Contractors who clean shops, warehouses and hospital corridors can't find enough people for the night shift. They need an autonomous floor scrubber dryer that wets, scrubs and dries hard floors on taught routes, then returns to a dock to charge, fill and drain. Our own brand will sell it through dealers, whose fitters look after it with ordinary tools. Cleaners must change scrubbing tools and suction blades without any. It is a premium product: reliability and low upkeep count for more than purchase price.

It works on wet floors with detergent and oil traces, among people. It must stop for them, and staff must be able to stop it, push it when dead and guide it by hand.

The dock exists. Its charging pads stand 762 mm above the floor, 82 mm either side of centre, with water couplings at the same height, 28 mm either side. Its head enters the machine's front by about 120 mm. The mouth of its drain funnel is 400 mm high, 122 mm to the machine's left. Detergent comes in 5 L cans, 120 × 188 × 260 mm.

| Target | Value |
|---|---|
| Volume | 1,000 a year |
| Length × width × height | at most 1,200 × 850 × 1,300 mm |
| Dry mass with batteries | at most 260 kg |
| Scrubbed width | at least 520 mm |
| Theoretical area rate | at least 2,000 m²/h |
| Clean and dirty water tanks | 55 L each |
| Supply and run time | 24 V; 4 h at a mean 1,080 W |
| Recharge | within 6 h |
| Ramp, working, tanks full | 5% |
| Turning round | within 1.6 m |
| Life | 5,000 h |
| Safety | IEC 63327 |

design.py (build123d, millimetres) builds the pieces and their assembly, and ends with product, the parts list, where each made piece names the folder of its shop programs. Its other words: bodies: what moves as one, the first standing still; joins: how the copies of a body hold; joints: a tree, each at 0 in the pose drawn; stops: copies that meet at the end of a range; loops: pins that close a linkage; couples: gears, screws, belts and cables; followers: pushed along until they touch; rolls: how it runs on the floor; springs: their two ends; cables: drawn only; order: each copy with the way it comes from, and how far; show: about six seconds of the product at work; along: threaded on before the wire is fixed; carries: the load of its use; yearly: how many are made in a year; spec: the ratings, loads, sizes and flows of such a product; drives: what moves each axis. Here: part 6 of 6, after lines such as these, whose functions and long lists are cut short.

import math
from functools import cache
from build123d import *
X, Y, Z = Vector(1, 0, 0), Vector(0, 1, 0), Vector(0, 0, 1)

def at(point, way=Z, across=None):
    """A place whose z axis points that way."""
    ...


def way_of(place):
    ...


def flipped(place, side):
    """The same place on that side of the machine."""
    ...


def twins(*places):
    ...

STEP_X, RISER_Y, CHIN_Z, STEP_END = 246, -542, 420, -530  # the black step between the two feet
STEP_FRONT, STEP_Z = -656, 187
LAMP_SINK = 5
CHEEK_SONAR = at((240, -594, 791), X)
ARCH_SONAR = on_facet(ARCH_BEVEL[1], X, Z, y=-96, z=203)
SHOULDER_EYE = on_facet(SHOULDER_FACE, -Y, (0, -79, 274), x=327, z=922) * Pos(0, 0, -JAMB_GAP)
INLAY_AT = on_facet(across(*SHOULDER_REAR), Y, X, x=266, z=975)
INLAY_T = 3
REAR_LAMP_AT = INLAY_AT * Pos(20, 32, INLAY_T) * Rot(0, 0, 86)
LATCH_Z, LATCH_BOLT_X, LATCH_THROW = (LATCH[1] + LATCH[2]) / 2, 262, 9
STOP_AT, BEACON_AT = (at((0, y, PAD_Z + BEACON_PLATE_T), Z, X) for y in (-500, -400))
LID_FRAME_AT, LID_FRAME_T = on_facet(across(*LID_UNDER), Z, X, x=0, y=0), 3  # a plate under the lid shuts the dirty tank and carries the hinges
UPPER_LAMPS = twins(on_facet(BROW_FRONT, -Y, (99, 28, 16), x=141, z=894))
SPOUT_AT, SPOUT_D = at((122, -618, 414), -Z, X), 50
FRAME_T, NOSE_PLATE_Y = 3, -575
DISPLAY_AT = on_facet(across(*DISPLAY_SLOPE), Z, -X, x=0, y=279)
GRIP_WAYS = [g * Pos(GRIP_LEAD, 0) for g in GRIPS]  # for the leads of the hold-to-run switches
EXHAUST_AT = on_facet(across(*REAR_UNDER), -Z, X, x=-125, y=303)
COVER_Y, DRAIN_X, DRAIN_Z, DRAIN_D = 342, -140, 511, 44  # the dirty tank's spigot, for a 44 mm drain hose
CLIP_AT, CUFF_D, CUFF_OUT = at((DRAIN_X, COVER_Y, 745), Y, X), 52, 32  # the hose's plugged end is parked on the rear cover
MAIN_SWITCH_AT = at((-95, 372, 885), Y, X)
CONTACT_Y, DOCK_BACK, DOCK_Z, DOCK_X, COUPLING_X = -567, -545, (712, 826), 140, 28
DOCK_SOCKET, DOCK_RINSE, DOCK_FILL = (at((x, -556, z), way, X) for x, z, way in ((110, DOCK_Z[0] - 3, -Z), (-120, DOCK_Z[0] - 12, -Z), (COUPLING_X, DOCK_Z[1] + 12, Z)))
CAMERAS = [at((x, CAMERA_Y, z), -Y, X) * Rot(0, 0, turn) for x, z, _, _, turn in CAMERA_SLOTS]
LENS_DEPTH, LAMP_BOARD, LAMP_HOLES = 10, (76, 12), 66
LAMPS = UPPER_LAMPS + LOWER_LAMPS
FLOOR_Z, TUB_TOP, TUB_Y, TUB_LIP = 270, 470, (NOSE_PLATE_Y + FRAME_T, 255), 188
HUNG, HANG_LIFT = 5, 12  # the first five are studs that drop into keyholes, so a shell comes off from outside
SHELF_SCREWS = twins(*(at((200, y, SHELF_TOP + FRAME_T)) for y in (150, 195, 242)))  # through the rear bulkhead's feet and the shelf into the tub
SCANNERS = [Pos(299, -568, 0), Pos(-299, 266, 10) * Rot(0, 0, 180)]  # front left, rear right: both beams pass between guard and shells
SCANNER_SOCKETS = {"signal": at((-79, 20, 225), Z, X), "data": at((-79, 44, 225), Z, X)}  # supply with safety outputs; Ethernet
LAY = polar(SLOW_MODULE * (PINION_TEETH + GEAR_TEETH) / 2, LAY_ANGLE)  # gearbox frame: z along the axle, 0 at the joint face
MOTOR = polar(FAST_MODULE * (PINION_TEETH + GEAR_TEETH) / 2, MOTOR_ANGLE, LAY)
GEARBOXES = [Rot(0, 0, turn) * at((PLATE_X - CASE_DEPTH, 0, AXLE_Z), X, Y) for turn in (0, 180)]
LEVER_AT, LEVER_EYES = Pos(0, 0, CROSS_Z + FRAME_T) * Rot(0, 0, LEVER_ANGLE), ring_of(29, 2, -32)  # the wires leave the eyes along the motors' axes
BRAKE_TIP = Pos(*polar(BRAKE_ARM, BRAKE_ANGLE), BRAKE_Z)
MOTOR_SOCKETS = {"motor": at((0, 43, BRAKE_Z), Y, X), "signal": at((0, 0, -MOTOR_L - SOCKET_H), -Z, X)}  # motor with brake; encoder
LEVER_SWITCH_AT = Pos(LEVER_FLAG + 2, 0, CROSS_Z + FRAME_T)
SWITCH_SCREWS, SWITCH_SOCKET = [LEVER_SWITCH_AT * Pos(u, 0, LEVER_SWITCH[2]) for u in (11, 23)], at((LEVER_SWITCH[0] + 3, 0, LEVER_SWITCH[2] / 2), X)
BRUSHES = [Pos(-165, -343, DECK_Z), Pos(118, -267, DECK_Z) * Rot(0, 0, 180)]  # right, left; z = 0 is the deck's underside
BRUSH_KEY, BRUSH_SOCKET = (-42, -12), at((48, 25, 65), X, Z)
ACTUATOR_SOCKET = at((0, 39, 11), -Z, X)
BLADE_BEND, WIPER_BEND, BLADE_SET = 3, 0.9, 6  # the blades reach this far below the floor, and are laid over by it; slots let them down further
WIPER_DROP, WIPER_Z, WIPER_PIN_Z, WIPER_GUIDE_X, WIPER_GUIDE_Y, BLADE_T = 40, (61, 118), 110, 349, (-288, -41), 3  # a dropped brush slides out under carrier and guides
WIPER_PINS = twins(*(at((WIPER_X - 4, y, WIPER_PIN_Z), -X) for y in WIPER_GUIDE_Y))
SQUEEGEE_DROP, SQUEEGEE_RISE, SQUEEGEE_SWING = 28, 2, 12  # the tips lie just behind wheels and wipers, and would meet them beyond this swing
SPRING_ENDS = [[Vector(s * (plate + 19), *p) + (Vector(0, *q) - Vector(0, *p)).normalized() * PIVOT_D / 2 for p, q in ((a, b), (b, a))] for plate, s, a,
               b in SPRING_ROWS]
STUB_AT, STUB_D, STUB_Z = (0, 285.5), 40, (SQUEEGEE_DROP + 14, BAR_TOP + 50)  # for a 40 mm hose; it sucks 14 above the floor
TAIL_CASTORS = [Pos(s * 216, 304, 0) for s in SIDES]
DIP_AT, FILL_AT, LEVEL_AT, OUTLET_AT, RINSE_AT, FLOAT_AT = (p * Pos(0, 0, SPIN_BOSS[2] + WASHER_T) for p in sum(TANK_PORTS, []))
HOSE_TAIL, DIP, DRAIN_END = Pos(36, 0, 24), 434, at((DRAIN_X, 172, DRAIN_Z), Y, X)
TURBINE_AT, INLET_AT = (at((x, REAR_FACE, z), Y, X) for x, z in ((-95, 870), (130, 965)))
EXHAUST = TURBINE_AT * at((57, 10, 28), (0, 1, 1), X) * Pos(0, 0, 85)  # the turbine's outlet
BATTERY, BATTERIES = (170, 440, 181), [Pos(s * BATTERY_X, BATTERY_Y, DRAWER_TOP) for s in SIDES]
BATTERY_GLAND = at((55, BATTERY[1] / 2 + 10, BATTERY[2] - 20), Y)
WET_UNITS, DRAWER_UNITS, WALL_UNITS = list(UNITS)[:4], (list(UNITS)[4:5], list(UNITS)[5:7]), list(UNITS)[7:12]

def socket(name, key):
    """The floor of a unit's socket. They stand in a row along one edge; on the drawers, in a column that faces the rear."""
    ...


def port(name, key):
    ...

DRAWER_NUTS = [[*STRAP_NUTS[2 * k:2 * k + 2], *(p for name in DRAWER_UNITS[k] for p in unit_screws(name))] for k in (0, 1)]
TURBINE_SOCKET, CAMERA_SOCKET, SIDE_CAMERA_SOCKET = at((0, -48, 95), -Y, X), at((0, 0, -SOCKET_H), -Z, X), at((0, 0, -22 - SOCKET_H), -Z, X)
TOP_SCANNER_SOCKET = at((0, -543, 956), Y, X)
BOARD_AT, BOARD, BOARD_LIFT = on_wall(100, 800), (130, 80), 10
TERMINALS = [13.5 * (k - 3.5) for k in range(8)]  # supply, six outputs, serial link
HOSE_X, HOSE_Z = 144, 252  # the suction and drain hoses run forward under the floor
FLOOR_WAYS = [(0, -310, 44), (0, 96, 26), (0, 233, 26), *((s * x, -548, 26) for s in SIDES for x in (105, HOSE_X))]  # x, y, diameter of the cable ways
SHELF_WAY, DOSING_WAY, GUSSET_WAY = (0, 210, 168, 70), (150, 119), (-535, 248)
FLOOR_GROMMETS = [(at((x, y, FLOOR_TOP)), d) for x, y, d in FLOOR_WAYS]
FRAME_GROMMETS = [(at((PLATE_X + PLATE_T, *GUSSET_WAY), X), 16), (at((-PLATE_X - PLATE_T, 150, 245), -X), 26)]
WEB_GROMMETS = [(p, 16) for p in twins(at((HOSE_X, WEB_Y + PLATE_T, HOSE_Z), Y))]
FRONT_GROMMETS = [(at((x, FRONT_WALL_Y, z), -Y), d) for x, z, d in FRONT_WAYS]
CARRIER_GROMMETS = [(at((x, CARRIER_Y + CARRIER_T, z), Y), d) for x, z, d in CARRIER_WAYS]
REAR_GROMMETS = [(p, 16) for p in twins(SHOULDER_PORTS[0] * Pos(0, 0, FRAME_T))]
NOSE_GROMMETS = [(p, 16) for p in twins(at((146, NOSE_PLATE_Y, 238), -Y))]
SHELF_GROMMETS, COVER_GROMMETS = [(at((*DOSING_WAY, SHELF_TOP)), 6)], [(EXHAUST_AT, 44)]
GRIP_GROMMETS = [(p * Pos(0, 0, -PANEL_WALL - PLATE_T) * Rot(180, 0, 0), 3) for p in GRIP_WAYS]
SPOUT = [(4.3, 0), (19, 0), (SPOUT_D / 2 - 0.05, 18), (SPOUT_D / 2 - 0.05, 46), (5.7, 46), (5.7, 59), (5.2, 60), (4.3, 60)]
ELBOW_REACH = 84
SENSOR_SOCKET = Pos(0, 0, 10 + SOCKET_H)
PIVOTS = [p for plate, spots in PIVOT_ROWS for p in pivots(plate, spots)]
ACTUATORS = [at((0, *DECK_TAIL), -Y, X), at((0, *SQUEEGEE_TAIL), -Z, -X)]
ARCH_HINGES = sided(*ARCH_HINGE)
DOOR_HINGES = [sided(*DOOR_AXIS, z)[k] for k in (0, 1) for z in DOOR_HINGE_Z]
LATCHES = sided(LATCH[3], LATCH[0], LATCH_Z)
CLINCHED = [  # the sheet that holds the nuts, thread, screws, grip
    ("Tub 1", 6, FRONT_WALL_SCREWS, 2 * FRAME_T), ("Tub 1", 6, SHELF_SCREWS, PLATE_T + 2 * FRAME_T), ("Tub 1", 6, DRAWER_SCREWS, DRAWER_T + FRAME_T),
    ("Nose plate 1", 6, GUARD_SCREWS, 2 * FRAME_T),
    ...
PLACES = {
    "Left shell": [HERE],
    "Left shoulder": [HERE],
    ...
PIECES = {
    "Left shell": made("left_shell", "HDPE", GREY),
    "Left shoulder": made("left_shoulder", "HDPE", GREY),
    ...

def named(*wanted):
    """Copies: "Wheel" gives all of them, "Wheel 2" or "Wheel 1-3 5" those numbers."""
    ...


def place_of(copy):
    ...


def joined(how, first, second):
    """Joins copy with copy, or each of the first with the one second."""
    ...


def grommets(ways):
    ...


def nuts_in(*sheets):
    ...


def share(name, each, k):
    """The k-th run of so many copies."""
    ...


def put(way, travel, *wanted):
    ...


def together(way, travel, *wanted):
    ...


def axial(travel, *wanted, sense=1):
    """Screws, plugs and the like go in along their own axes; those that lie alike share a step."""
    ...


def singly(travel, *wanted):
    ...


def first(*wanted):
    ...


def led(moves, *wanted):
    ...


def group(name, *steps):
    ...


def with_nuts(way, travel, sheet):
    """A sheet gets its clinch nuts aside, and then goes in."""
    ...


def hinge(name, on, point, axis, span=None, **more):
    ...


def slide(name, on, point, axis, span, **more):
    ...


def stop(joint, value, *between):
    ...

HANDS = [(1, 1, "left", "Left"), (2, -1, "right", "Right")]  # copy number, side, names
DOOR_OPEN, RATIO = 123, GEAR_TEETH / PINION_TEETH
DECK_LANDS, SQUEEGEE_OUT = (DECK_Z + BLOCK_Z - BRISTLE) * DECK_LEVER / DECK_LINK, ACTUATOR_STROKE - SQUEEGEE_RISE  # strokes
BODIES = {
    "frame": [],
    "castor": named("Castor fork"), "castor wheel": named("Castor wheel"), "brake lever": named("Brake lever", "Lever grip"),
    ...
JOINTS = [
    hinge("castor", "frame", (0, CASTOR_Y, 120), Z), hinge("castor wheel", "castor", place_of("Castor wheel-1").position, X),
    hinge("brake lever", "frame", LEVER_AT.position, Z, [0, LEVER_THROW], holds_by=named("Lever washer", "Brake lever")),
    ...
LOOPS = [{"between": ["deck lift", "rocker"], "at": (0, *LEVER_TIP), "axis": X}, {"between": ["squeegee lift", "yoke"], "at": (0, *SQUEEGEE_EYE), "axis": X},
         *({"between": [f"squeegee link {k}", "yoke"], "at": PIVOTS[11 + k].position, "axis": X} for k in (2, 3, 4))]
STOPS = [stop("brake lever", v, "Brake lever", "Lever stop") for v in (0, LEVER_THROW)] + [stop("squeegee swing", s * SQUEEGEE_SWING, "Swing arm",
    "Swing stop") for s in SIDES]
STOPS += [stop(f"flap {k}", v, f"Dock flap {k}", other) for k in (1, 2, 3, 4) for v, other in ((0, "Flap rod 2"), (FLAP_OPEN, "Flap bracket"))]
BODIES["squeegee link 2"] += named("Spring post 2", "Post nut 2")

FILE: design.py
SPRINGS = [{"copy": copy, "from": ["frame", a], "to": [body, b]} for copy, body, (a, b) in zip(named("Squeegee spring", "Deck spring"),
    ("squeegee link 2", "rocker", "rocker"), SPRING_ENDS)]
COUPLES, FOLLOWERS = [], []
# An actuator's brake is its self-locking screw
DRIVES = [{"joint": f"{name} lift", "by": named(f"Actuator body {k}", f"Actuator rod {k}"), "rated": 750, "peak": 1000, "speed": 15, "brake": True} for k,
          name in ((1, "deck"), (2, "squeegee"))]
# Screws without a lock nut, save knobs and thumb screws, get medium threadlocker; gearboxes are filled with grease and shut with flange sealant; hoses have clips: none is drawn
JOINS = [
    # MAG fillets, stitched
    *(j for part in ("Axle plate", "Nose plate", "Gusset", "Castor bridge", "Castor web", "Hanger", "Cradle plate") for j in joined("weld", part, "Tub")),
    *joined("weld", "Gusset", "Castor web"), *joined("weld", "Castor bridge", "Castor web"), *joined("weld", "Panel tab", "Front bulkhead"),
    *joined("weld", "Wear scale", "Deck plate"), *joined("weld", "Castor arm", "Squeegee bar"), *joined("press", "Pump stud", "Tub"),
    *joined("weld", "Gusset", "Nose plate"), *joined("weld", "Castor bridge", "Nose plate"), *joined("weld", "Left grip bracket", "Rear bulkhead"),
    *joined("weld", "Right grip bracket", "Rear bulkhead"), *joined("weld", "Outrigger", "Axle plate"), *joined("weld", "Left rail", "Guard front"),
    *joined("weld", "Right rail", "Guard front"),
    *joined("weld", "Deck post", "Deck plate"), *joined("weld", "Deck link 2 4", "Rocker shaft"), *joined("weld", "Rocker lever", "Rocker shaft"),
    *joined("weld", "Yoke cheek", "Yoke base"),
    *(j for part in ("Rear rail", "Front rail", "Hose stub") for j in (*joined("weld", part, "Squeegee bar"), *joined("weld", part, "Channel roof"))),  # TIG
    *(j for sheet in dict.fromkeys(row[0] for row in CLINCHED) for nut in nuts_in(sheet) for j in joined("press", nut, sheet)),
    *joined("press", "Lever stop", "Cross member"),  # clinch nuts and studs are swaged into their sheets
    *joined("press", "Pivot bush 1-4", "Axle plate 1 1 2 2"), *joined("press", "Pivot bush 5-8", "Deck link"),
    *joined("press", "Pivot bush 9-12", "Hanger 1 1 2 2"), *joined("press", "Pivot bush 13-16", "Squeegee link"),
    *joined("press", "Bristles", "Brush block"),  # the tufts are stapled in
    *joined("press", "Swing bush", "Swing arm"), *joined("press", "Lever grip", "Brake lever"), *joined("glue", "Flap rod", "Flap bracket"),
    *joined("press", "Lay gear", "Layshaft"), *joined("glue", "Motor pinion", "Drive rotor"), *joined("press", "Gearbox dowel", "Gear case 1 1 2 2"),
    *joined("press", "Axle seal", "Gear case"),
    *joined("press", "Outer bearing core", "Axle"), *joined("press", "Inner bearing core", "Axle"), *joined("press", "Lay bearing core", "Layshaft 1 2 1 2"),
    *joined("glue", "Lens 1-2", "Front panel"), *joined("glue", "Lens 3-4", "Step cover"), *joined("press", "Panel insert 1-4", "Front panel"),
    *joined("press", "Panel insert 5-8", "Step cover"),  # the inserts are knurled and melted in
    *joined("snap", "Front cap", "Front panel"), *joined("glue", "Drain spout", "Front panel"), *joined("glue", "Scanner bezel", "Front panel"),

    *joined("press", "Edge trim", "Shelf"),
    *(j for ways, walls in ((FLOOR_GROMMETS, ["Tub"] * 7), (WEB_GROMMETS, ["Castor web"] * 2), (SHELF_GROMMETS, ["Shelf"]), (COVER_GROMMETS, ["Rear cover"]),
                            (FRAME_GROMMETS, ["Gusset 1", "Axle plate 2"]), (NOSE_GROMMETS, ["Nose plate"] * 2), (FRONT_GROMMETS, ["Front bulkhead"] * 3),
                            (CARRIER_GROMMETS, ["Sensor carrier"] * 3), (REAR_GROMMETS, ["Rear bulkhead"] * 2),
                            (GRIP_GROMMETS, ["Left grip bracket", "Right grip bracket"]))
      for grommet, wall in zip(grommets(ways), walls) for j in joined("press", grommet, wall)),
    *joined("snap", "Front sonar", "Step cover"), *joined("snap", "Side badge", "Lid"), *joined("snap", "Front badge", "Lid"),
    *joined("snap", "Lid plug", "Lid"), *joined("press", "Lid hinge shaft", "Lid frame"), *joined("crimp", "Rivet nut 27-34", "Lid"),
    *joined("crimp", "Trim nut 9-12", "Lid"),
    *joined("glue", "Beacon dome", "Beacon base"), *joined("snap", "Main switch", "Console"), *joined("press", "Door pin", "Door leaf"),
    *joined("crimp", "Rivet nut 15-18", "Fresh tank"), *joined("crimp", "Rivet nut 19-22", "Dirty tank"), *joined("snap", "Filler cap", "Fresh tank"),
    *joined("press", "Hatch seal", "Dirty tank"),  # the seal is pushed over the rim and holds by its lips
    *joined("weld", "Tank boss 1-3", "Fresh tank"), *joined("weld", "Tank boss 4-6", "Dirty tank"),  # spin welded
    *joined("weld", "Tank stay", "Dirty tank"),  # extrusion welded all round, in the flutes
    *joined("press", "Tank grommet", "Dirty tank"), *joined("snap", "Float cage", "Turbine"), *joined("snap", "Inlet bend", "Inlet elbow"),
    *joined("clamp", "Drain plug", "Hose clip"), *joined("snap", "Brush coupling", "Brush cap"),
    *joined("rests", "Fresh tank", "Shelf"), *joined("rests", "Debris basket", "Dirty tank"), *joined("rests", "Detergent can", "Shelf")]
DRAWER_RUNS = [f"1-{len(DRAWER_NUTS[0])}", f"{len(DRAWER_NUTS[0]) + 1}-{len(sum(DRAWER_NUTS, []))}"]  # each drawer's studs and nuts
for k, s, hand, Hand in HANDS:
    pick = lambda name, each: share(name, each, k)
    brush, box = 3 - k, GEARBOXES[k - 1]
    BODIES |= {
        f"{hand} wheel": named(*(f"{p} {k}" for p in ("Axle", "Output gear", "Gear key", "Wheel key", "Wheel", "Tyre", "Wheel washer", "Lock washer",
                                                      "Wheel screw", "Outer bearing core", "Inner bearing core"))),
        f"{hand} layshaft": named(f"Layshaft {k}", f"Lay gear {k}", f"Lay bearing core {k} {k + 2}"),
        f"{hand} rotor": named(f"Drive rotor {k}", f"Motor pinion {k}"),
        f"{hand} brush": named(*(f"{p} {brush}" for p in ("Brush shaft", "Brush key", "Brush hub", "Brush coupling", "Brush block", "Bristles", "Brush cap",
            "Brush cap screw")), f"Lock washer {brush + 2}", share("Brush stud", 6, brush), share("Coupling screw", 6, brush)),
        f"{hand} deck link": named(f"Deck link {2 * k - 1}", f"Pivot screw {2 * k - 1}", f"Pivot nut {k}", f"Pivot bush {2 * k + 3}"),
        f"{hand} wiper": named(*(f"{Hand} wiper {p}" for p in ("carrier", "blade", "strip")), f"Wiper finger {k}", pick("Wiper screw", 3),
                               *(pick(f"Wiper {p}", 2) for p in ("stud", "pin", "nut")), f"Buffer stud {k}", f"Wiper buffer {k}", *nuts_in(f"{Hand} wiper carrier 1")),
        f"{hand} tail castor": named(f"Tail fork {k}"), f"{hand} tail wheel": named(f"Tail wheel {k}"),
        f"{hand} arch flap": named(f"Arch flap {k}", f"Arch swing leaf {k}", share("Arch hinge screw", 2, 2 * k), *nuts_in(f"Arch flap {k}")),
        f"{hand} door": named(f"{Hand} door", pick("Door swing leaf", 2), f"Hinge screw {8 * k - 3}-{8 * k}", f"Hinge nut {8 * k - 3}-{8 * k}",
                              f"Latch case {k}", pick("Latch screw", 2), pick("Trim nut", 2)), f"{hand} latch": named(f"Latch slide {k}")}
    JOINTS += [
        hinge(f"{hand} wheel", "frame", box.position, X), *(hinge(f"{hand} {name}", "frame", (box * Pos(*centre)).position, X) for name,
            centre in (("layshaft", LAY), ("rotor", MOTOR))),
        hinge(f"{hand} brush", "deck", BRUSHES[brush - 1].position, Z), hinge(f"{hand} deck link", "frame", PIVOTS[2 * k - 2].position, X),
        slide(f"{hand} wiper", "frame", WIPER_PINS[2 * k - 2].position, Z, [-WIPER_DROP, 2]),
        hinge(f"{hand} tail castor", "squeegee swing", (TAIL_CASTORS[k - 1] * Pos(0, 0, 85)).position, Z), hinge(f"{hand} tail wheel", f"{hand} tail castor",
            place_of(f"Tail wheel-{k}").position, X),
        hinge(f"{hand} arch flap", "frame", ARCH_HINGES[k - 1].position, Z * s, [0, 90], holds_by=named(f"Arch leaf {k}", f"Arch swing leaf {k}")),
        # The hand only draws the latch: a spring inside it shoots the bolt. The door's stop is that of its hinges
        hinge(f"{hand} door", "frame", DOOR_HINGES[2 * k - 2].position, Z * s, [0, DOOR_OPEN], after={f"{hand} latch": LATCH_THROW}),
        slide(f"{hand} latch", f"{hand} door", LATCHES[k - 1].position, Y, [0, LATCH_THROW], holds_by="hand")]
    LOOPS += [{"between": [f"{hand} deck link", "deck"], "at": PIVOTS[2 * k + 2].position, "axis": X}]
    STOPS += [stop(f"{hand} wiper", v, f"Wiper pin {2 * k}", f"Wiper guide {2 * k}") for v in (-WIPER_DROP, 2)]
    COUPLES += [{"follows": f"{hand} layshaft", "drive": f"{hand} wheel", "ratio": -RATIO, "between": named(f"Layshaft {k}", f"Output gear {k}")},
                {"follows": f"{hand} rotor", "drive": f"{hand} layshaft", "ratio": -RATIO, "between": named(f"Motor pinion {k}", f"Lay gear {k}")}]
    FOLLOWERS += [{"joint": f"{hand} wiper", "between": named(f"Wiper finger {k}", "Deck plate"), "toward": -1}]
    # 0.89 N m x 25 x 0.92; 115 rpm is 4.3 km/h
    DRIVES += [{"joint": f"{hand} wheel", "by": named(f"Drive motor {k}", f"Drive rotor {k}"), "rated": 20, "peak": 45, "speed": 690, "brake": True},
               {"joint": f"{hand} brush", "by": named(f"Brush motor {brush}", f"Brush shaft {brush}"), "rated": 12, "peak": 25, "speed": 1050}]
    JOINS += [*joined("weld", f"Wiper finger {k}", f"{Hand} wiper carrier"), *joined("crimp", pick("Rivet nut", 7), f"{Hand} shell"),
              *joined("snap", pick("Sonar", 2), f"{Hand} shell"),
              *joined("crimp", f"Rivet nut {21 + 2 * k}-{22 + 2 * k}", f"{Hand} shoulder"), *joined("snap", f"Side camera {k}", f"{Hand} shoulder"),
              *joined("snap", f"Rear lamp {k}", f"{Hand} inlay"), *joined("snap", pick("Skirt rivet", 3), f"{Hand} corner strip"),
              *joined("crimp", f"Hinge nut {8 * k - 7}-{8 * k - 4}", f"{Hand} shell"), *joined("crimp", f"Hinge nut {8 * k - 3}-{8 * k}", f"{Hand} door"),
              *joined("crimp", pick("Trim nut", 2), f"{Hand} door"), *joined("crimp", share("Trim nut", 2, k + 2), f"{Hand} shoulder"),
              *joined("press", pick("Brush stud", 6), f"Brush hub {k}"),
              *joined("press", pick("Wiper stud", 2), f"{Hand} wiper carrier"), *joined("press", f"Buffer stud {k}", f"{Hand} wiper carrier"),
              *joined("press", f"Drawer stud {DRAWER_RUNS[k - 1]}", f"Drawer {k}")]


def drive_unit(k, s):
    out, pick = X * s, lambda name, each: share(name, each, k)
    return [*group(f"axle {k}", first(f"Axle {k}"), put(Y * s, 20, f"Gear key {k}"), put(out, 130, f"Output gear {k}"),
                   together(out, 120, f"Outer bearing ring {k}", f"Outer bearing core {k}"),
                   together(-out, 20, f"Inner bearing ring {k}", f"Inner bearing core {k}")),
            *group(f"layshaft {k}", first(f"Layshaft {k}"), put(-out, 30, f"Lay gear {k}"), together(-out, 20, f"Lay bearing ring {k + 2}",
                f"Lay bearing core {k + 2}"), together(out, 20, f"Lay bearing ring {k}", f"Lay bearing core {k}")),
            *group(f"motor {k}", first(f"Drive motor {k}", f"Drive rotor {k}"), put(out, 20, f"Motor pinion {k}"), put(out, 40, f"Gear lid {k}"),
                   axial(20, pick("Motor screw", 4)), put(out, 20, f"Axle wave spring {k}", f"Lay wave spring {k}")),
            # Both shafts go into the case with their bearings on and their gears in mesh
            *group(f"gears {k}", [{"put": [f"@axle {k}"]}], together(way_of(GEARBOXES[k - 1] * at((0, 0, 0), (*LAY, 0))), 60, f"@layshaft {k}")),
            *group(f"drive {k}", first(f"Gear case {k}"), put(-out, 60, f"Axle seal {k}"), together(-out, 140, f"@gears {k}"),
                   put(-out, 20, pick("Gearbox dowel", 2)), together(-out, 40, f"@motor {k}"), axial(30, pick("Gear lid screw", 4))),
            *led([-out * 95, -Z * 300], f"@drive {k}"), *axial(20, pick("Gearbox screw", 6))]


def side_shell(k, s, Hand):
    jamb = lambda name: share(name, 4, 2 * k - 1)
    return [*group(f"shell {k}", first(f"{Hand} shell"), axial(20, share("Rivet nut", 7, k), share("Sonar", 2, k), jamb("Hinge nut")),
                   put(-Y, 20, share("Door leaf", 2, k)), axial(20, jamb("Hinge screw"), share("Shell stud", HUNG, k))),
            *led([Z * HANG_LIFT, X * s * 250], f"@shell {k}")]


def shoulder(k, s, Hand):
    return [*group(f"shoulder {k}", first(f"{Hand} shoulder"), axial(30, share("Rivet nut", 2, k + 11), share("Trim nut", 2, k + 2), f"Side camera {k}"),
                   put(way_of(flipped(INLAY_AT, s)), 10, f"{Hand} inlay"),
                   axial(20, share("Inlay screw", 2, k), f"Rear lamp {k}")), *together(X * s, 200, f"@shoulder {k}"),
                   *led([-X * s * 60, Y * 200], share("Shell screw", 2, k + 2))]


def side_door(k, s, Hand):
    swing = {"at": DOOR_HINGES[2 * k - 2].position, "axis": Z * s, "angle": 90}  # it is hung open
    return [*group(f"door {k}", first(f"{Hand} door"), axial(20, share("Hinge nut", 4, 2 * k), share("Trim nut", 2, k)),
                   put(Y, 20, share("Door swing leaf", 2, k)), axial(20, share("Hinge screw", 4, 2 * k))),
            {**together(X * s, 120, f"@door {k}")[0], "turn": swing}, *put(Z, 65, f"Door pin {2 * k - 1}"), *put(-Z, 65, f"Door pin {2 * k}"),
            *led([Y * 8, X * s * 60], f"Latch case {k}", f"Latch slide {k}"), *axial(40, share("Latch screw", 2, k))]


def lamp(k):
    way = way_of(LAMPS[k - 1])
    return group(f"lamp {k}", first(f"Lens {k}"), put(-way, 10, f"Lamp board {k}"), axial(10, share("Lamp screw", 2, k)))


def brush_drive(k):
    return [*put(Plane(BRUSHES[k - 1]).x_dir, 20, f"Brush key {k}"), *put(-Z, 60, f"Brush hub {k}"), *put(-Z, 20, share("Brush stud", 6, k)),
            *put(-Z, 40, f"Brush cap {k}", f"Lock washer {k + 2}"), *axial(40, f"Brush cap screw {k}")]


def brush_unit(k, *_):
    return [*group(f"brush {k}", first(f"Brush block {k}", f"Bristles {k}"), put(-Z, 60, f"Brush coupling {k}"), axial(60, share("Coupling screw", 6, k))),
            *together(-Z, 60, f"@brush {k}")]


def side_wiper(k, s, Hand):
    guides = [with_nuts(-X * s, 20, f"Wiper guide {j}") for j in (2 * k - 1, 2 * k)]
    return [*group(f"wiper {k}", first(f"{Hand} wiper carrier"), put(-X * s, 20, f"Wiper finger {k}"), axial(6, *nuts_in(f"{Hand} wiper carrier 1")),
                   axial(20, share("Wiper stud", 2, k), f"Buffer stud {k}", sense=-1), axial(20, f"Wiper buffer {k}"),
                   put(X * s, 20, f"{Hand} wiper blade", f"{Hand} wiper strip"), axial(15, share("Wiper screw", 3, k)), *guides,
                   axial(15, share("Wiper pin", 2, k)), axial(15, share("Wiper nut", 2, k))),
            *together(-Z, 130, f"@wiper {k}"), *axial(15, share("Wiper guide screw", 4, k))]


def arch(k, s, _):
    return [*with_nuts(Z, 60, f"Arch plate {k}"), *axial(15, share("Arch screw", 2, k)), *together(X * s, 20, f"Arch leaf {k}", f"Arch swing leaf {k}"),
            *axial(15, share("Arch hinge screw", 2, 2 * k - 1)),
            *with_nuts(-X * s, 20, f"Arch flap {k}"), *axial(15, share("Arch hinge screw", 2, 2 * k))]


def wall_nut(nut):
    """Those in the rear bulkhead's tabs are brought in between its flanges."""
    x, y, _ = place_of(*named(nut)).position
    return led([-Y * 10, -X * x / 4, Y * 100], nut) if y > TUB_Y[1] else axial(10, nut)


def drawer(k, *_):
    return [*group(f"drawer {k}", first(f"Drawer {k}"), axial(15, f"Drawer stud {DRAWER_RUNS[k - 1]}", sense=-1),
                   put(Z, 200, f"Battery {k}", f"Battery strap {k}", *DRAWER_UNITS[k - 1]), axial(15, f"Drawer nut {DRAWER_RUNS[k - 1]}")),
            *together(Y, 780, f"@drawer {k}"), *led([Z * 60, Y * 100], f"Drawer screw {k}")]


def squeegee_tip(k, *_):
    return [*group(f"tip {k}", first(f"Tip plate {k}"), put(-Z, 20, f"End block {k}"), put(Z, 20, share("Tip roller", 3, k)),
                   axial(25, f"End block screw {k}", share("Roller screw", 3, k))), *together(Z, 60, f"@tip {k}"), *axial(15, f"Tip knob {k}")]


def hooked(*springs):
    """A spring is hooked on from below."""
    ways = {s["copy"]: s["to"][1] - s["from"][1] for s in SPRINGS}
    return [{"put": [c], "from": ways[c].cross(X).normalized() * math.copysign(1, ways[c].Y), "travel": 40} for c in named(*springs)]


both = lambda steps: [step for k, s, _, Hand in HANDS for step in steps(k, s, Hand)]
ORDER = [
    # the welded frame
    *first("Tub"), *axial(6, *nuts_in("Tub 1")), *axial(20, "Pump stud", sense=-1), *put(-Z, 20, "Axle plate", "Hanger", "Castor bridge", "Gusset"),
    *put(-Z, 140, "Castor web"), *with_nuts(-Y, 40, "Nose plate 1"), *both(lambda k, s, _: with_nuts(X * s, 20, f"Outrigger {k}")),
    *put(Z, 220, "Cradle plate"), *axial(8, "Pivot bush 1-4 9-12", *grommets(FLOOR_GROMMETS + FRAME_GROMMETS + WEB_GROMMETS + NOSE_GROMMETS)),
    # the step cover and the scanners
    *(step for k in (1, 2, 3, 4) for step in lamp(k)),
    *group("step", first("Step cover"), together(-Y, 20, "@lamp 3"), together(-Y, 20, "@lamp 4"), axial(20, "Front sonar", "Panel insert 5-8")),
    *together(-Y, 150, "@step"), *singly(140, "Panel screw 5-8"),
    *led([Y * 34, -Z * 150], "Scanner 1"), *put(-Z, 150, "Scanner 2"), *led([-X * 20, Y * 15, -Z * 150], "Scanner screw 1-2"), *axial(20, "Scanner screw 3-4"),
    # the squeegee's lift
    *(step for k, s in ((1, 1), (2, 1), (3, -1), (4, -1)) for step in (*group(f"link {k}", first(f"Squeegee link {k}"), axial(8, f"Pivot bush {12 + k}")),
        *led([-X * s * 8, -Z * 120], f"@link {k}"))),
    *axial(20, "Pivot screw 9-12", "Spring post 1-2"), *axial(10, "Pivot nut 7-10", "Post nut 1-2"), *hooked("Squeegee spring"),
    *group("yoke", first("Yoke base"), put(Z, 20, "Yoke cheek"), axial(15, "Swing stop", "Swing stop nut")), *together(-Z, 200, "@yoke"),
    *axial(20, "Pivot screw 13-16"), *axial(10, "Pivot nut 11-14"),
    *together(Z, 320, "Actuator body 2", "Actuator rod 2"), *put(Y, 60, "Yoke spacer"), *axial(80, "Yoke pin", "Actuator pin 3"), *axial(15, "Pin washer 3-4"),
    *axial(15, "Pin nut 3-4"),
    # the deck's lift
    *group("rocker", first("Rocker shaft"), put(X, 200, "Rocker lever 1"), put(-X, 200, "Rocker lever 2"), put(X, 20, "Deck link 2"),
           put(-X, 20, "Deck link 4"), axial(15, "Pivot bush 6 8", "Spring post 4 6"), axial(10, "Post nut 4 6")),
    *together(-Z, 250, "@rocker"), *(step for k in (1, 3) for step in (*group(f"deck link {k}", first(f"Deck link {k}"), axial(8, f"Pivot bush {4 + k}")),
        *together(-Z, 100, f"@deck link {k}"))),
    *axial(20, "Pivot screw 1-4", "Spring post 3 5"), *axial(10, "Pivot nut 1-2", "Post nut 3 5"), *hooked("Deck spring"),
    *together(Z, 200, "Actuator body 1", "Actuator rod 1"), *axial(70, "Actuator pin 1-2"), *axial(15, "Pin washer 1-2"), *axial(15, "Pin nut 1-2"),
    # pumps and valve, under the floor
    *put(-Z, 200, *WET_UNITS), *axial(15, "Pump nut"),
    # the drive
    *both(lambda k, s, _: drive_unit(k, s)),
    *group("cross member", first("Cross member"), axial(15, "Lever stop", sense=-1), put(Z, 20, "Brake lever", "Lever washer"),
           axial(20, "Lever pivot", "Lever nut"), put(Plane(LEVER_AT).x_dir, 70, "Lever grip"), put(Z, 20, "Lever switch"), axial(20, "Switch screw")),
    *together(-Z, 60, "@cross member"), *axial(35, "Cross screw"),
    *both(lambda k, s, _: put(Y * s, 20, f"Wheel key {k}") + together(X * s, 100, f"Wheel {k}", f"Tyre {k}") + put(X * s, 100, f"Wheel washer {k}",
        f"Lock washer {k}")), *axial(25, "Wheel screw"),
    # the guard with its wipers and skirts
    *group("guard", first("Guard front"), axial(6, *nuts_in("Guard front 1")), both(lambda k, s, Hand: with_nuts(Y, 20, f"{Hand} rail 1")), both(side_wiper),
           axial(15, "Release tab", "Tab screw")),
    *together(-Z, 300, "@guard"), *axial(20, "Guard screw", "Outrigger screw"),
    *both(lambda k, s, Hand: put(Vector(s, -0.4, 0).normalized(), 20, f"{Hand} skirt", f"{Hand} corner strip")), *axial(15, "Skirt rivet"),
    *put(-Y, 20, "Front skirt", "Front strip"), *axial(20, "Skirt screw"),
    # the castor and the brush deck
    *together(-Z, 150, "Castor plate", "Castor fork", "Castor wheel"), *axial(22, "Castor screw"), *led([Z * 14, Y * 100, -Z * 200], "Castor nut"),
    *group("deck", first("Deck plate"), put(Z, 20, "Deck post"), put(X, 20, "Wear scale"), together(Z, 70, "Brush motor 1", "Brush shaft 1"),
           together(Z, 70, "Brush motor 2", "Brush shaft 2"), axial(20, "Brush motor screw", "Nozzle"), brush_drive(1), brush_drive(2)),
    *together(-Z, 280, "@deck"), *singly(20, "Pivot screw 5-8"), *led([-X * 10, -Y * 170, -Z * 300], "Pivot nut 3-4"),
    *led([X * 10, Y * 110, -Z * 300], "Pivot nut 5-6"), *both(brush_unit), *both(arch),
    # the squeegee
    *group("swing arm", first("Swing arm"), put(Z, 10, "Swing bush")), *together(-Z, 40, "@swing arm"), *put(-Z, 20, "Swing washer"), *axial(30, "Swing pivot"),
    *axial(14, "Swing nut"),
    *group("squeegee", first("Squeegee bar"), with_nuts(-Z, 20, "Rear rail 1"), with_nuts(-Z, 20, "Front rail 1"), put(-Z, 20, "Channel roof"),
           put(Z, 120, "Hose stub", "Castor arm"),
           put(-Z, 50, "Rear blade", "Rear strap", "Front blade", "Front strap"), axial(12, "Blade screw"),
           both(squeegee_tip), *(together(-Z, 40, f"Tail stem {k}", f"Tail fork {k}", f"Tail wheel {k}") for k in (1, 2)), axial(25, "Tail nut")),
    *together(Y, 260, "@squeegee"), *axial(15, "Star knob"),
    # the front: bulkhead, sensors and panel
    *group("front bulkhead", first("Front bulkhead"), axial(6, *nuts_in("Front bulkhead 1")), put(-Y, 60, "Panel tab")), *together(Z, 30, "@front bulkhead"),
    *axial(20, "Bulkhead screw", *grommets(FRONT_GROMMETS)), *put(-Y, 60, "Sensor hub"),
    *axial(15, "Unit screw 16-17"),
    *group("panel", first("Front panel"), axial(15, "Panel insert 1-4", "Front cap"), *(together(way_of(LAMPS[k - 1]), 20, f"@lamp {k}") for k in (1, 2)),
           put(-Z, 70, "Drain spout"), axial(10, "Scanner bezel")),
    *group("front", first("Sensor carrier"), axial(10, *grommets(CARRIER_GROMMETS), *nuts_in("Sensor carrier 1")), put(-Y, 20, "Flap bracket"),
           axial(15, "Flap screw"), put(Y, 100, "Dock contacts"), axial(15, "Contact screw"),
           put(-Y, 60, "Dock flap"), put(X, 290, "Flap rod"), put(-Y, 20, "Camera spacer", "Upright camera", "Level camera"), axial(30, "Camera screw"),
           together(-Y, 220, "@panel"), axial(20, "Panel screw 1-4")),
    *together(-Y, 220, "@front"), *axial(20, "Carrier screw"), *axial(35, "Panel top screw"),
    *group("visor", first("Visor"), put(-Z, 40, "Top scanner"), axial(15, "Visor screw 3-4")),
    *together(Z, 120, "@visor"), *axial(15, "Visor screw 1-2"),
    # the side shells, and the dirty tank on its shelf
    *both(side_shell),
    *group("dirty tank", first("Dirty tank"), axial(310, "Tank stay"), axial(20, "Rivet nut 19-22", "Tank grommet", "Tank boss 4-6"), axial(10, "Fitting seal 4-6"),
           axial(20, "Outlet"), axial(450, "Rinse lance"), axial(90, "Float switch"), axial(20, "Hatch seal")),
    *group("shelf", first("Shelf"), axial(10, "Edge trim", *grommets(SHELF_GROMMETS)), together(Z, 60, "@dirty tank"),
           axial(20, "Tank screw"), put(X, 140, "Detergent can")),
    *together(Z, 700, "@shelf"),
    # the rear bulkhead with the controls and the turbine
    *group("controls", first("Rear bulkhead"), both(lambda k, s, Hand: with_nuts(Y, 200, f"{Hand} grip bracket 1")),
           axial(10, *grommets(REAR_GROMMETS + GRIP_GROMMETS)), *(wall_nut(nut) for nut in nuts_in("Rear bulkhead 1")),
           put(Y, 240, *WALL_UNITS, "Turbine", "Inlet elbow"), singly(15, "Unit screw 1-15"), axial(15, "Standoff"), put(Y, 160, "Power board"),
           axial(15, "Board screw"), led([Y * 75, -X * 25, Y * 100], "Board cover"), singly(15, "Cover screw")),
    *together(Y, 300, "@controls"), *(step for k, (x, y, _) in enumerate((p.position for p in SHELF_SCREWS), 1)
        for step in led([Z * 20, Y * (225 - y), -X * x / 4, Y * 150], f"Shelf screw {k}")),
    *both(lambda k, s, _: led([-X * s * 60, Y * 200], share("Shell screw", 2, k))),
    *both(shoulder), *led([-Y * 85, Z * 250], "Float cage"), *led([-Y * 14, Vector(-41, -56, 2), Z * 320], "Inlet bend", "Debris basket"),
    # the drawers with batteries and switchgear; console and rear cover
    *both(drawer), *group("console", first("Console"), axial(40, "Display", "Main switch"), axial(20, "Display screw")), *together(Y, 200, "@console"),
    *axial(40, "Grip"), *axial(70, "Grip screw"),
    *group("rear cover", first("Rear cover"), axial(10, *grommets(COVER_GROMMETS), "Hose clip"), axial(15, "Clip screw")),
    *together(Y, 100, "@rear cover"), *axial(110, "Console screw"), *put(-Z, 70, "Drain plug"),
    # the fresh tank stands on four pegs, and lifts out
    *group("fresh tank", first("Fresh tank"), axial(50, "Rivet nut 15-18", "Filler cap", "Tank boss 1-3"), axial(10, "Fitting seal 1-3"),
           axial(450, "Dip tube", "Level sensor", "Fill valve"), axial(15, "Tank peg")),
    *together(Z, 620, "@fresh tank"),
    # the doors and the lid
    *both(side_door),
    *group("beacon", first("Beacon plate"), together(Z, 20, "Beacon base", "Beacon lamp"), axial(15, "Beacon screw"), put(Z, 60, "Beacon dome"),
           together(Z, 60, "Stop body", "Stop button"), put(-Z, 50, "Stop nut")),
    *group("lid frame", first("Lid frame"), both(lambda k, s, Hand: together(X * s, 30, f"{Hand} lid hinge", f"Lid hinge shaft {k}"))),
    *group("lid", first("Lid"), axial(20, "Side badge", "Front badge", "Lid plug", "Rivet nut 27-34", "Trim nut 9-12"), together(Z, 60, "@beacon"),
           axial(20, "Beacon plate screw"),
           together(-way_of(LID_FRAME_AT), 100, "@lid frame"), axial(20, "Lid frame screw")),
    *together(Z, 200, "@lid"), *axial(70, "Lid hinge screw")]


def cable(d, *corners, finish="black rubber"):
    """A run through its corners, with bends of 3.5 diameters. A name among them is the body that the corners after it move with."""
    body, run = "frame", []
    for c in corners:
        if isinstance(c, str):
            body = c
        else:
            run.append((body, c.position if isinstance(c, Location) else Vector(c)))
    ways = [(b - a).normalized() for (_, a), (_, b) in zip(run, run[1:])]
    reach = [0, *(3.5 * d * math.tan(math.radians(m.get_angle(n)) / 2) for m, n in zip(ways, ways[1:])), 0]
    fit = [min(1, 0.98 * (b - a).length / max(r + s, 1e-6)) for (_, a), (_, b), r, s in zip(run, run[1:], reach, reach[1:])]
    through = [[*run[0], ways[0]]]
    for k, (body, p) in enumerate(run[1:-1], 1):
        r = max(reach[k] * min(fit[k - 1:k + 1]), 1)
        through += [[body, p - ways[k - 1] * r, ways[k - 1]], [body, p + ways[k] * r, ways[k]]]
    return {"d": d, "finish": finish, "through": [*through, [*run[-1], ways[-1]]]}


def lead(place, length):
    """From a socket straight out."""
    return [place.position, (place * Pos(0, 0, length)).position]


def behind(name, key, y):
    """From a socket that faces the rear to the lane behind the units."""
    p = socket(name, key).position
    return [p, (p.X, y, p.Z)]


def between(a, b, y, *way):
    return [*behind(*a, y), *way, *behind(*b, y)[::-1]]


def into(place, length):
    return lead(place, length)[::-1]


def to_hub(key):
    p = socket("Sensor hub", key).position
    return [(p.X, HUB_LANE, p.Z), p]


def down(x, z, y):
    """Through the shelf into the tub."""
    return [(x, y, 500), (x, y, z)]


def terminal(k):
    """From the power board, down and out to the lane."""
    start, end = lead(BOARD_AT * Pos(TERMINALS[k], BOARD[1] / 2 - 7, BOARD_LIFT + 7) * Rot(-90, 0, 0), 36)
    return [start, end, (end.X, 196, end.Z)]


def forward(x, z):
    """Between the batteries, through the front bulkhead and up."""
    return [(x, 150, z), (x, -520, z), (x, -520, 480)]


def below(u, v, z):
    """Through the rear way in the floor."""
    x, y, _ = FLOOR_WAYS[2]
    return [(x + u, y + v, 460), (x + u, y + v, z)]


def under(s):
    """A hose's run forward under the floor, and up into the nose."""
    return [(s * HOSE_X, y, z) for y, z in ((0, HOSE_Z), (-548, HOSE_Z), (-548, 290), (-516, 322), (-516, 500))]


def deck_loop(s):
    """Down through the floor, where it is tied, and round a loop that pays out the deck's lift."""
    x, y = 12 * s, FLOOR_WAYS[0][1] + 9 * s
    return [(x, 150, 424), (x, y, 424), (x, y, 255), (-62 * s, y, 255), "deck", (-62 * s, y + 4 * s + 5, 203)]


def lid_loop(x, y):
    """Tied behind the bulkhead, and round a loop that pays out as the lid opens."""
    return [(x, y, 640), (x, y, 900), (x + 84, y, 900), (x + 84, y, 948), (x, y - 6, 948), (x, 170, 985), "lid", (x, 156, 1020), (x, 156, 1062)]


HUB_LANE, HOSE, PLUS = -556, "#c9ccc4 plastic", "#b01818 rubber"
SIDED = [(k - 1, s, hand) for k, s, hand, _ in HANDS]
on_motor = lambda k, place: PLACES["Drive motor"][k] * place
# Supply rails; every power cable has two cores
#   24 V, 100 A: two packs, each with its own fuse and plug (25 mm2) -> fuse box, 125 A -> contactor -> drive controller (45 A), brush controller (55 A, 16 mm2) and power board (5 A).
#   24 V, ahead of the contactor and switched by the main switch through the fuse box's relay (1.5 mm2): safety controller, sensor hub, converter.
#   12 V, 10 A: converter -> computer -> display, side cameras, float switch and flow meter. The hub makes 12 V and 5 V for its own sensors.
#   24 V, 36 A in: dock contacts -> charger -> 50 A fuse (6 mm2).
# Drivers and inputs
#   Drive controller: both drive motors with their brakes, one cable each (2 x 4 + 2 x 0.75 mm2).
#   Brush controller: both brush motors and the turbine (2 x 4 mm2), both actuators with their end switches (2 x 0.75 + 3 x 0.25 mm2).
#   Power board: water pump, valve, dosing pump, drain pump and both rear lamps (2 x 0.5 mm2); serial link to the computer.
#   Safety controller: the stop button's two NC channels, both encoders, supply and safety outputs of both corner scanners, the brake lever's switch, both grips, contactor coil, beacon, CAN.
#     The button or a scanner drops the contactor, and the brakes fall in. With the brake lever pulled the contactor stays open. Guided by hand, it drives only while a grip is held.
#   Sensor hub: data of the front and top scanners, front cameras, six ultrasonic sensors, fresh water level, four lamp boards; gigabit Ethernet to the computer.
#   Computer: hub and rear scanner by Ethernet, display, side cameras, CAN, the water pump's flow meter, and the float switch, at which it stops the water and drives to the dock.
CABLES = [
    # supply
    *(cable(14, *lead(b * BATTERY_GLAND, 255), *way, *behind("Fuse box", f"{hand} pack", 250)[::-1], finish=PLUS)
      for b, hand, way in zip(BATTERIES, ("left", "right"), ([(178, 250, 350), (-100, 250, 350)], []))),
    cable(14, *between(("Fuse box", "contactor"), ("Contactor", "feed"), 236), finish=PLUS),
    cable(10, *between(("Charger", "out"), ("Fuse box", "charger"), 212)),
    *(cable(12, *between(("Contactor", key), (f"{key.title()} controller", "supply"), y, *down(x, 440, y)[::-1], *way), finish=PLUS)
      for key, x, y, way in (("drive", 34, 232, [(34, 232, 600)]), ("brush", 48, 218, []))),
    cable(6, *behind("Contactor", "board", 196), *down(-20, 440, 196)[::-1], (12, 196, 700), *terminal(0)[::-1]),
    cable(4, *between(("Contactor", "coil"), ("Safety controller", "coil"), 204, *down(-58, 440, 204)[::-1])),
    cable(6, *between(("Fuse box", "safety"), ("Safety controller", "supply"), 222, *down(-60, 452, 222)[::-1])),
    cable(6, *between(("Fuse box", "converter"), ("Converter", "in"), 204, *down(-8, 452, 204)[::-1], (0, 204, 820))),
    cable(6, *between(("Converter", "out"), ("Computer", "supply"), 212, (8, 212, 800), (-10, 212, 700))),
    cable(4, *behind("Fuse box", "switch", 230), *down(-50, 458, 230)[::-1], (-4, 240, 640), (-4, 240, 860), (-10, 310, 885), (-95, 310, 885), MAIN_SWITCH_AT * Pos(0, 0, -25)),
    cable(6, *behind("Fuse box", "hub", 240), (-26, 240, 414), *forward(-26, 414), (0, HUB_LANE - 14, 560), *to_hub("supply")),
    cable(10, *lead(DOCK_SOCKET, 90), (60, -540, 560), *forward(22, 414)[::-1], (22, 236, 414), *behind("Charger", "dock", 236)[::-1]),
    # motors
    *(cable(10, *behind("Drive controller", hand, 206), (14 + 6 * s, 206, 600), *down(15 * s, 428, 188), (6 * s, 91, 428), (6 * s, 91, 225 + 20 * s), *into(on_motor(k, MOTOR_SOCKETS["motor"]), 44))
      for k, s, hand in SIDED),
    *(cable(8, *behind("Brush controller", hand, 196), *down(20 + 5 * s, 424, 186), *deck_loop(s), *into(BRUSHES[1 - k] * BRUSH_SOCKET, 44))
      for k, s, hand in SIDED),
    cable(8, *behind("Brush controller", "turbine", 226), (18, 226, 640), (18, 226, 960), *into(TURBINE_AT * TURBINE_SOCKET, 42)),
    cable(5, *behind("Brush controller", "deck", 204), *down(36, 440, 196), (14, 150, 436), (14, 74, 436), "deck actuator", *into(ACTUATORS[0] * ACTUATOR_SOCKET, 25)),
    cable(5, *behind("Brush controller", "squeegee", 212), *down(10, 450, 200), "squeegee actuator", *into(ACTUATORS[1] * ACTUATOR_SOCKET, 50)),
    *(cable(4, *terminal(k), (4 * k - 4, 214, 700), (4 * k - 4, 214, 500), *below(u, v, 256), *way, *into(socket(name, "supply"), 20))
      for k, (name, u, v, way) in enumerate((("Water pump", -4, 10, []), ("Water valve", -9, -5, [(-52, 215, 256), (-52, 130, 245)]), ("Dosing pump", 4, 10, [(90, 258, 256)]),
                                             ("Drain pump", 9, -5, [(52, 215, 256), (52, 90, 250)])), 1)),
    # safety inputs
    cable(5, *behind("Safety controller", "button", 206), *lid_loop(-4, 206), (-12, -300, 1020),
          *into(STOP_AT * Pos(0, 0, -45) * Rot(180, 0, 0), 24)),
    *(cable(5, *behind("Safety controller", f"{hand} encoder", 196), *down(-30 + 4 * s, 440, 186), (-4 * s, 102, 440), (-4 * s, 102, 215), *way,
            *into(on_motor(k, MOTOR_SOCKETS["signal"]), 25))
      for (k, s, hand), way in zip(SIDED, ([(-4, 106, 140), (-70, 106, 118)], [(4, 0, 190), (4, -4, 150), (70, -20, 125)]))),
    cable(4, *behind("Safety controller", "lever", 200), *down(-40, 446, 188), (0, 107, 446), (0, 107, 230), (-2, 8, 205), (-2, 8, 70), (110, 8, 62),
          *into(LEVER_SWITCH_AT * SWITCH_SOCKET, 25)),
    *(cable(3, *lead(way * Rot(180, 0, 0), 30), (s * 182, 222, 900), (s * 182, 222, 720), *behind("Safety controller", f"{hand} grip", 222)[::-1])
      for (k, s, hand), way in zip(SIDED, GRIP_WAYS)),
    cable(6, *behind("Safety controller", "front scanner", 212), *down(-48, 446, 212), (-18, 170, 412), *forward(-18, 412)[:2], (96, -516, 380), (105, -516, 320), (105, -548, 290),
          (105, -548, 256), (150, GUSSET_WAY[0] - 3, 238), (180, GUSSET_WAY[0] - 3, GUSSET_WAY[1]), (210, GUSSET_WAY[0] - 3, GUSSET_WAY[1]),
          *into(SCANNERS[0] * SCANNER_SOCKETS["signal"], 23)),
    *(cable(6, *behind(name, key, 236), (-16, 236, 500), *below(-9, 3 * w, 250), (-52, 222, 250), (-52, 136 + 3 * w, 256), (-150, 136 + 3 * w, 256), (-180, 150 + 4 * w, 245),
            (-215, 150 + 4 * w, 245), *into(SCANNERS[1] * SCANNER_SOCKETS[kind], 18 + 2 * w))
      for name, key, kind, w in (("Safety controller", "rear scanner", "signal", 1), ("Computer", "scanner", "data", -1))),
    # data
    *(cable(4, *between(a, b, y)) for a, b, y in ((("Computer", "CAN"), ("Safety controller", "computer"), 200), (("Safety controller", "brush"), ("Brush controller", "CAN"), 240),
                                                  (("Safety controller", "drive"), ("Drive controller", "CAN"), 214))),
    cable(4, *behind("Computer", "board", 204), (150, 204, 700), *terminal(7)[::-1]),
    cable(6, *behind("Computer", "hub", 228), (-32, 228, 600), *down(-32, 420, 228), *forward(-8, 410), (-8, HUB_LANE - 14, 560), *to_hub("computer")),
    cable(6, *behind("Computer", "display", 226), (4, 232, 740), (4, 232, 930), *into(DISPLAY_AT * Rot(180, 0, 0), 40)),
    cable(4, *behind("Computer", "flow", 220), (-8, 224, 660), (-4, 214, 500), *below(0, 10, 256), (-110, 260, 256), *into(socket("Water pump", "flow"), 26)),
    cable(4, *behind("Computer", "float", 212), (-186, 212, 720), (-186, 212, 900), *into(FLOAT_AT * SENSOR_SOCKET, 60)),
    *(cable(4, *behind("Computer", f"{hand} camera", 208), (s * 180, 208, 780), (s * 180, 243, 849), (s * 280, 243, 849),
            *into(twins(SHOULDER_EYE)[k] * SIDE_CAMERA_SOCKET, 15)) for k, s, hand in SIDED),
    *(cable(4, *lead(c * CAMERA_SOCKET, 48), *to_hub(f"{key} camera")) for key, c in zip(("upright", "level"), CAMERAS)),
    cable(5, *lead(TOP_SCANNER_SOCKET, 30), (-10, -512, 800), (-30, -535, 700), *to_hub("top scanner")),
    cable(6, *lead(SCANNERS[0] * SCANNER_SOCKETS["data"], 23), (210, GUSSET_WAY[0] + 3, GUSSET_WAY[1]), (180, GUSSET_WAY[0] + 3, GUSSET_WAY[1]), (150, GUSSET_WAY[0] + 3, 238),
          (111, -544, 256), (111, -544, 290), (111, -515, 320), (108, -515, 520), (60, HUB_LANE, 600), *to_hub("scanner")),
    cable(4, *lead(LEVEL_AT * SENSOR_SOCKET, 22), (-COUPLING_X - 9, -470, 950), (-COUPLING_X - 9, -520, 945), (-50, -520, 880), (-50, -535, 700), *to_hub("level")),
    # lamps and ultrasonic sensors
    cable(4, *behind("Safety controller", "beacon", 200), *lid_loop(4, 198), (4, -330, 1050),
          *into(BEACON_AT * Rot(180, 0, 0), 34)),
    *(cable(3, *terminal(5 + k), (s * 176, 243, 740), (s * 176, 243, 855), (s * 260, 243, 855),
            *into(flipped(REAR_LAMP_AT * Pos(0, 0, -INLAY_T - 3) * Rot(180, 0, 0), s), 24)) for k, s, _ in SIDED),

    *(run for _, s, hand in SIDED for run in (
        cable(3, *lead(flipped(UPPER_LAMPS[0] * Pos(0, 0, -LENS_DEPTH - 1.6) * Rot(180, 0, 0), s), 44), (s * 124, -534, 850), (s * 124, -534, 700), *to_hub(f"{hand} 0")),
        cable(3, (s * 146, STEP_FRONT + LAMP_SINK + LENS_DEPTH + 1.6, 238), (s * 146, -562, 238), (s * 99, -552, 245), (s * 99, -548, 285),
              (s * 96, -515, 320), (s * 96, -515, 520), (s * 90, HUB_LANE, 600), *to_hub(f"{hand} 1")),
        cable(3, (s * 130, RISER_Y + 18, 350), (s * 126, -508, 350), (s * 126, -508, 500), (s * 80, HUB_LANE, 600), *to_hub(f"{hand} 2")),
        *(cable(3, *lead(flipped(p * Pos(0, 0, -12) * Rot(180, 0, 0), s), 11),
                *((s * x, y, z) for x, y, z in (*way, (236, -508, z), (152, -508, z), (152, -508, 500), (70, HUB_LANE, 600))), *to_hub(f"{hand} {k}"))
          for k, z, p, way in ((3, 373, CHEEK_SONAR, [(228, -520, 700)]), (4, 367, ARCH_SONAR, [(325, -60, 240), (322, -60, 300), (240, -200, 360)]))))),
    # the wires by which the red lever lifts both brakes
    *(cable(2, "brake lever", LEVER_AT * Pos(*eye, FRAME_T + 1), "frame", on_motor(k, BRAKE_TIP), finish="stainless steel") for k, eye in enumerate(LEVER_EYES)),
    # hoses: suction, exhaust and the drain hose; fresh water to both brushes, detergent; drain, fill and rinse at the dock
    cable(44, "squeegee swing", (*STUB_AT, STUB_Z[1]), (*STUB_AT, 190), "frame", (10, 296, 500), (130, 290, 700), (130, 215, 840), INLET_AT * Pos(0, 70, ELBOW_REACH)),
    cable(44, *lead(EXHAUST, 112), (-50, 300, 450), (-125, 302, 330), *into(EXHAUST_AT * Rot(180, 0, 0), 30)),
    cable(48, *lead(DRAIN_END, 130), (DRAIN_X, COVER_Y + CUFF_OUT, DRAIN_Z + 72), PLACES["Drain plug"][0] * Pos(0, 0, -30)),
    cable(14, *lead(DIP_AT * HOSE_TAIL * Rot(0, 90, 0), 52), (-COUPLING_X, -528, 880), (-HOSE_X, -516, 820), *under(-1)[::-1], *into(port("Water pump", "in"), 40)),
    cable(10, port("Water pump", "out"), port("Water valve", "in"), finish=HOSE),
    *(cable(8, *lead(port("Water valve", hand), 40), (x, -60, 258), (x, -170, 258), "deck", *way, *into(n * Pos(0, 0, 22), 75), finish=HOSE)
      for hand, x, way, n in zip(("right", "left"), (-120, -100), ([(-122, -230, 232)], [(-70, -250, 256), (95, -262, 252)]), PLACES["Nozzle"])),
    cable(4, PLACES["Detergent can"][0] * Pos(21, -50, 247), (186, -30, 722), (186, DOSING_WAY[1], 722), (*DOSING_WAY, 600), (*DOSING_WAY, 452), (30, 200, 452),
          *below(9, 3, 250), (60, 258, 250), *into(port("Dosing pump", "in"), 18), finish=HOSE),
    cable(4, *lead(port("Dosing pump", "out"), 10), (-48, 254, 240), (-48, 125, 240), *into(port("Water valve", "dosing"), 16), finish=HOSE),
    cable(14, *lead(OUTLET_AT * HOSE_TAIL * Rot(0, 90, 0), 217), below(0, 0, 235)[1], *into(port("Drain pump", "in"), 36), finish=HOSE),
    cable(14, *lead(port("Drain pump", "out"), 40), *under(1), (122, -530, 560), (122, -616, 560), SPOUT_AT * Pos(0, 0, -SPOUT[-1][1])),
    cable(10, *lead(DOCK_FILL, 40), (COUPLING_X, -528, 905), *into(FILL_AT * HOSE_TAIL * Rot(0, 90, 0), 52)),
    cable(14, *lead(DOCK_RINSE, 100), (6, -525, 520), (6, -525, 432), (6, -340, 440), *into(RINSE_AT * HOSE_TAIL * Rot(0, 90, 0), 60), finish=HOSE)]

product = {
    "name": "Autonomous floor scrubber dryer, disc version",
    "yearly": 1000,
    "pieces": PIECES, "bodies": BODIES, "joins": JOINS, "joints": JOINTS, "loops": LOOPS, "stops": STOPS, "couples": COUPLES, "followers": FOLLOWERS,
    "springs": SPRINGS, "drives": DRIVES, "cables": CABLES, "order": ORDER,
    "rolls": {"along": [0, -1, 0], "wheels": [["left wheel", "Tyre-1"], ["right wheel", "Tyre-2"], ["castor wheel", "Castor wheel-1"]]},
    "show": [{"move": {"deck lift": DECK_LANDS, "squeegee lift": SQUEEGEE_DROP - BLADE_BEND}, "seconds": 1.5}, {"light": True, "seconds": 0.5},
             {"move": {"roll": 500, "left brush": 1440, "right brush": -1440, "squeegee swing": 8}, "seconds": 2.5, "steady": True},
             {"move": {"deck lift": 0, "squeegee lift": 0, "squeegee swing": 0}, "seconds": 1.5}],
    "carries": [{"on": ["Shelf-1"], "newtons": 1130}],  # both tanks and the can full
    "spec": {"size": [750, 1100, 1200], "grams": 236000, "volts": 24, "watts": 1080, "run_hours": 4,
             "flows": [{"of": "air", "bar": 0.2, "in": (INLET_AT * Pos(0, 60, ELBOW_REACH)).position, "out": (EXHAUST * Pos(0, 0, -10)).position, "bore": 25}]},
}
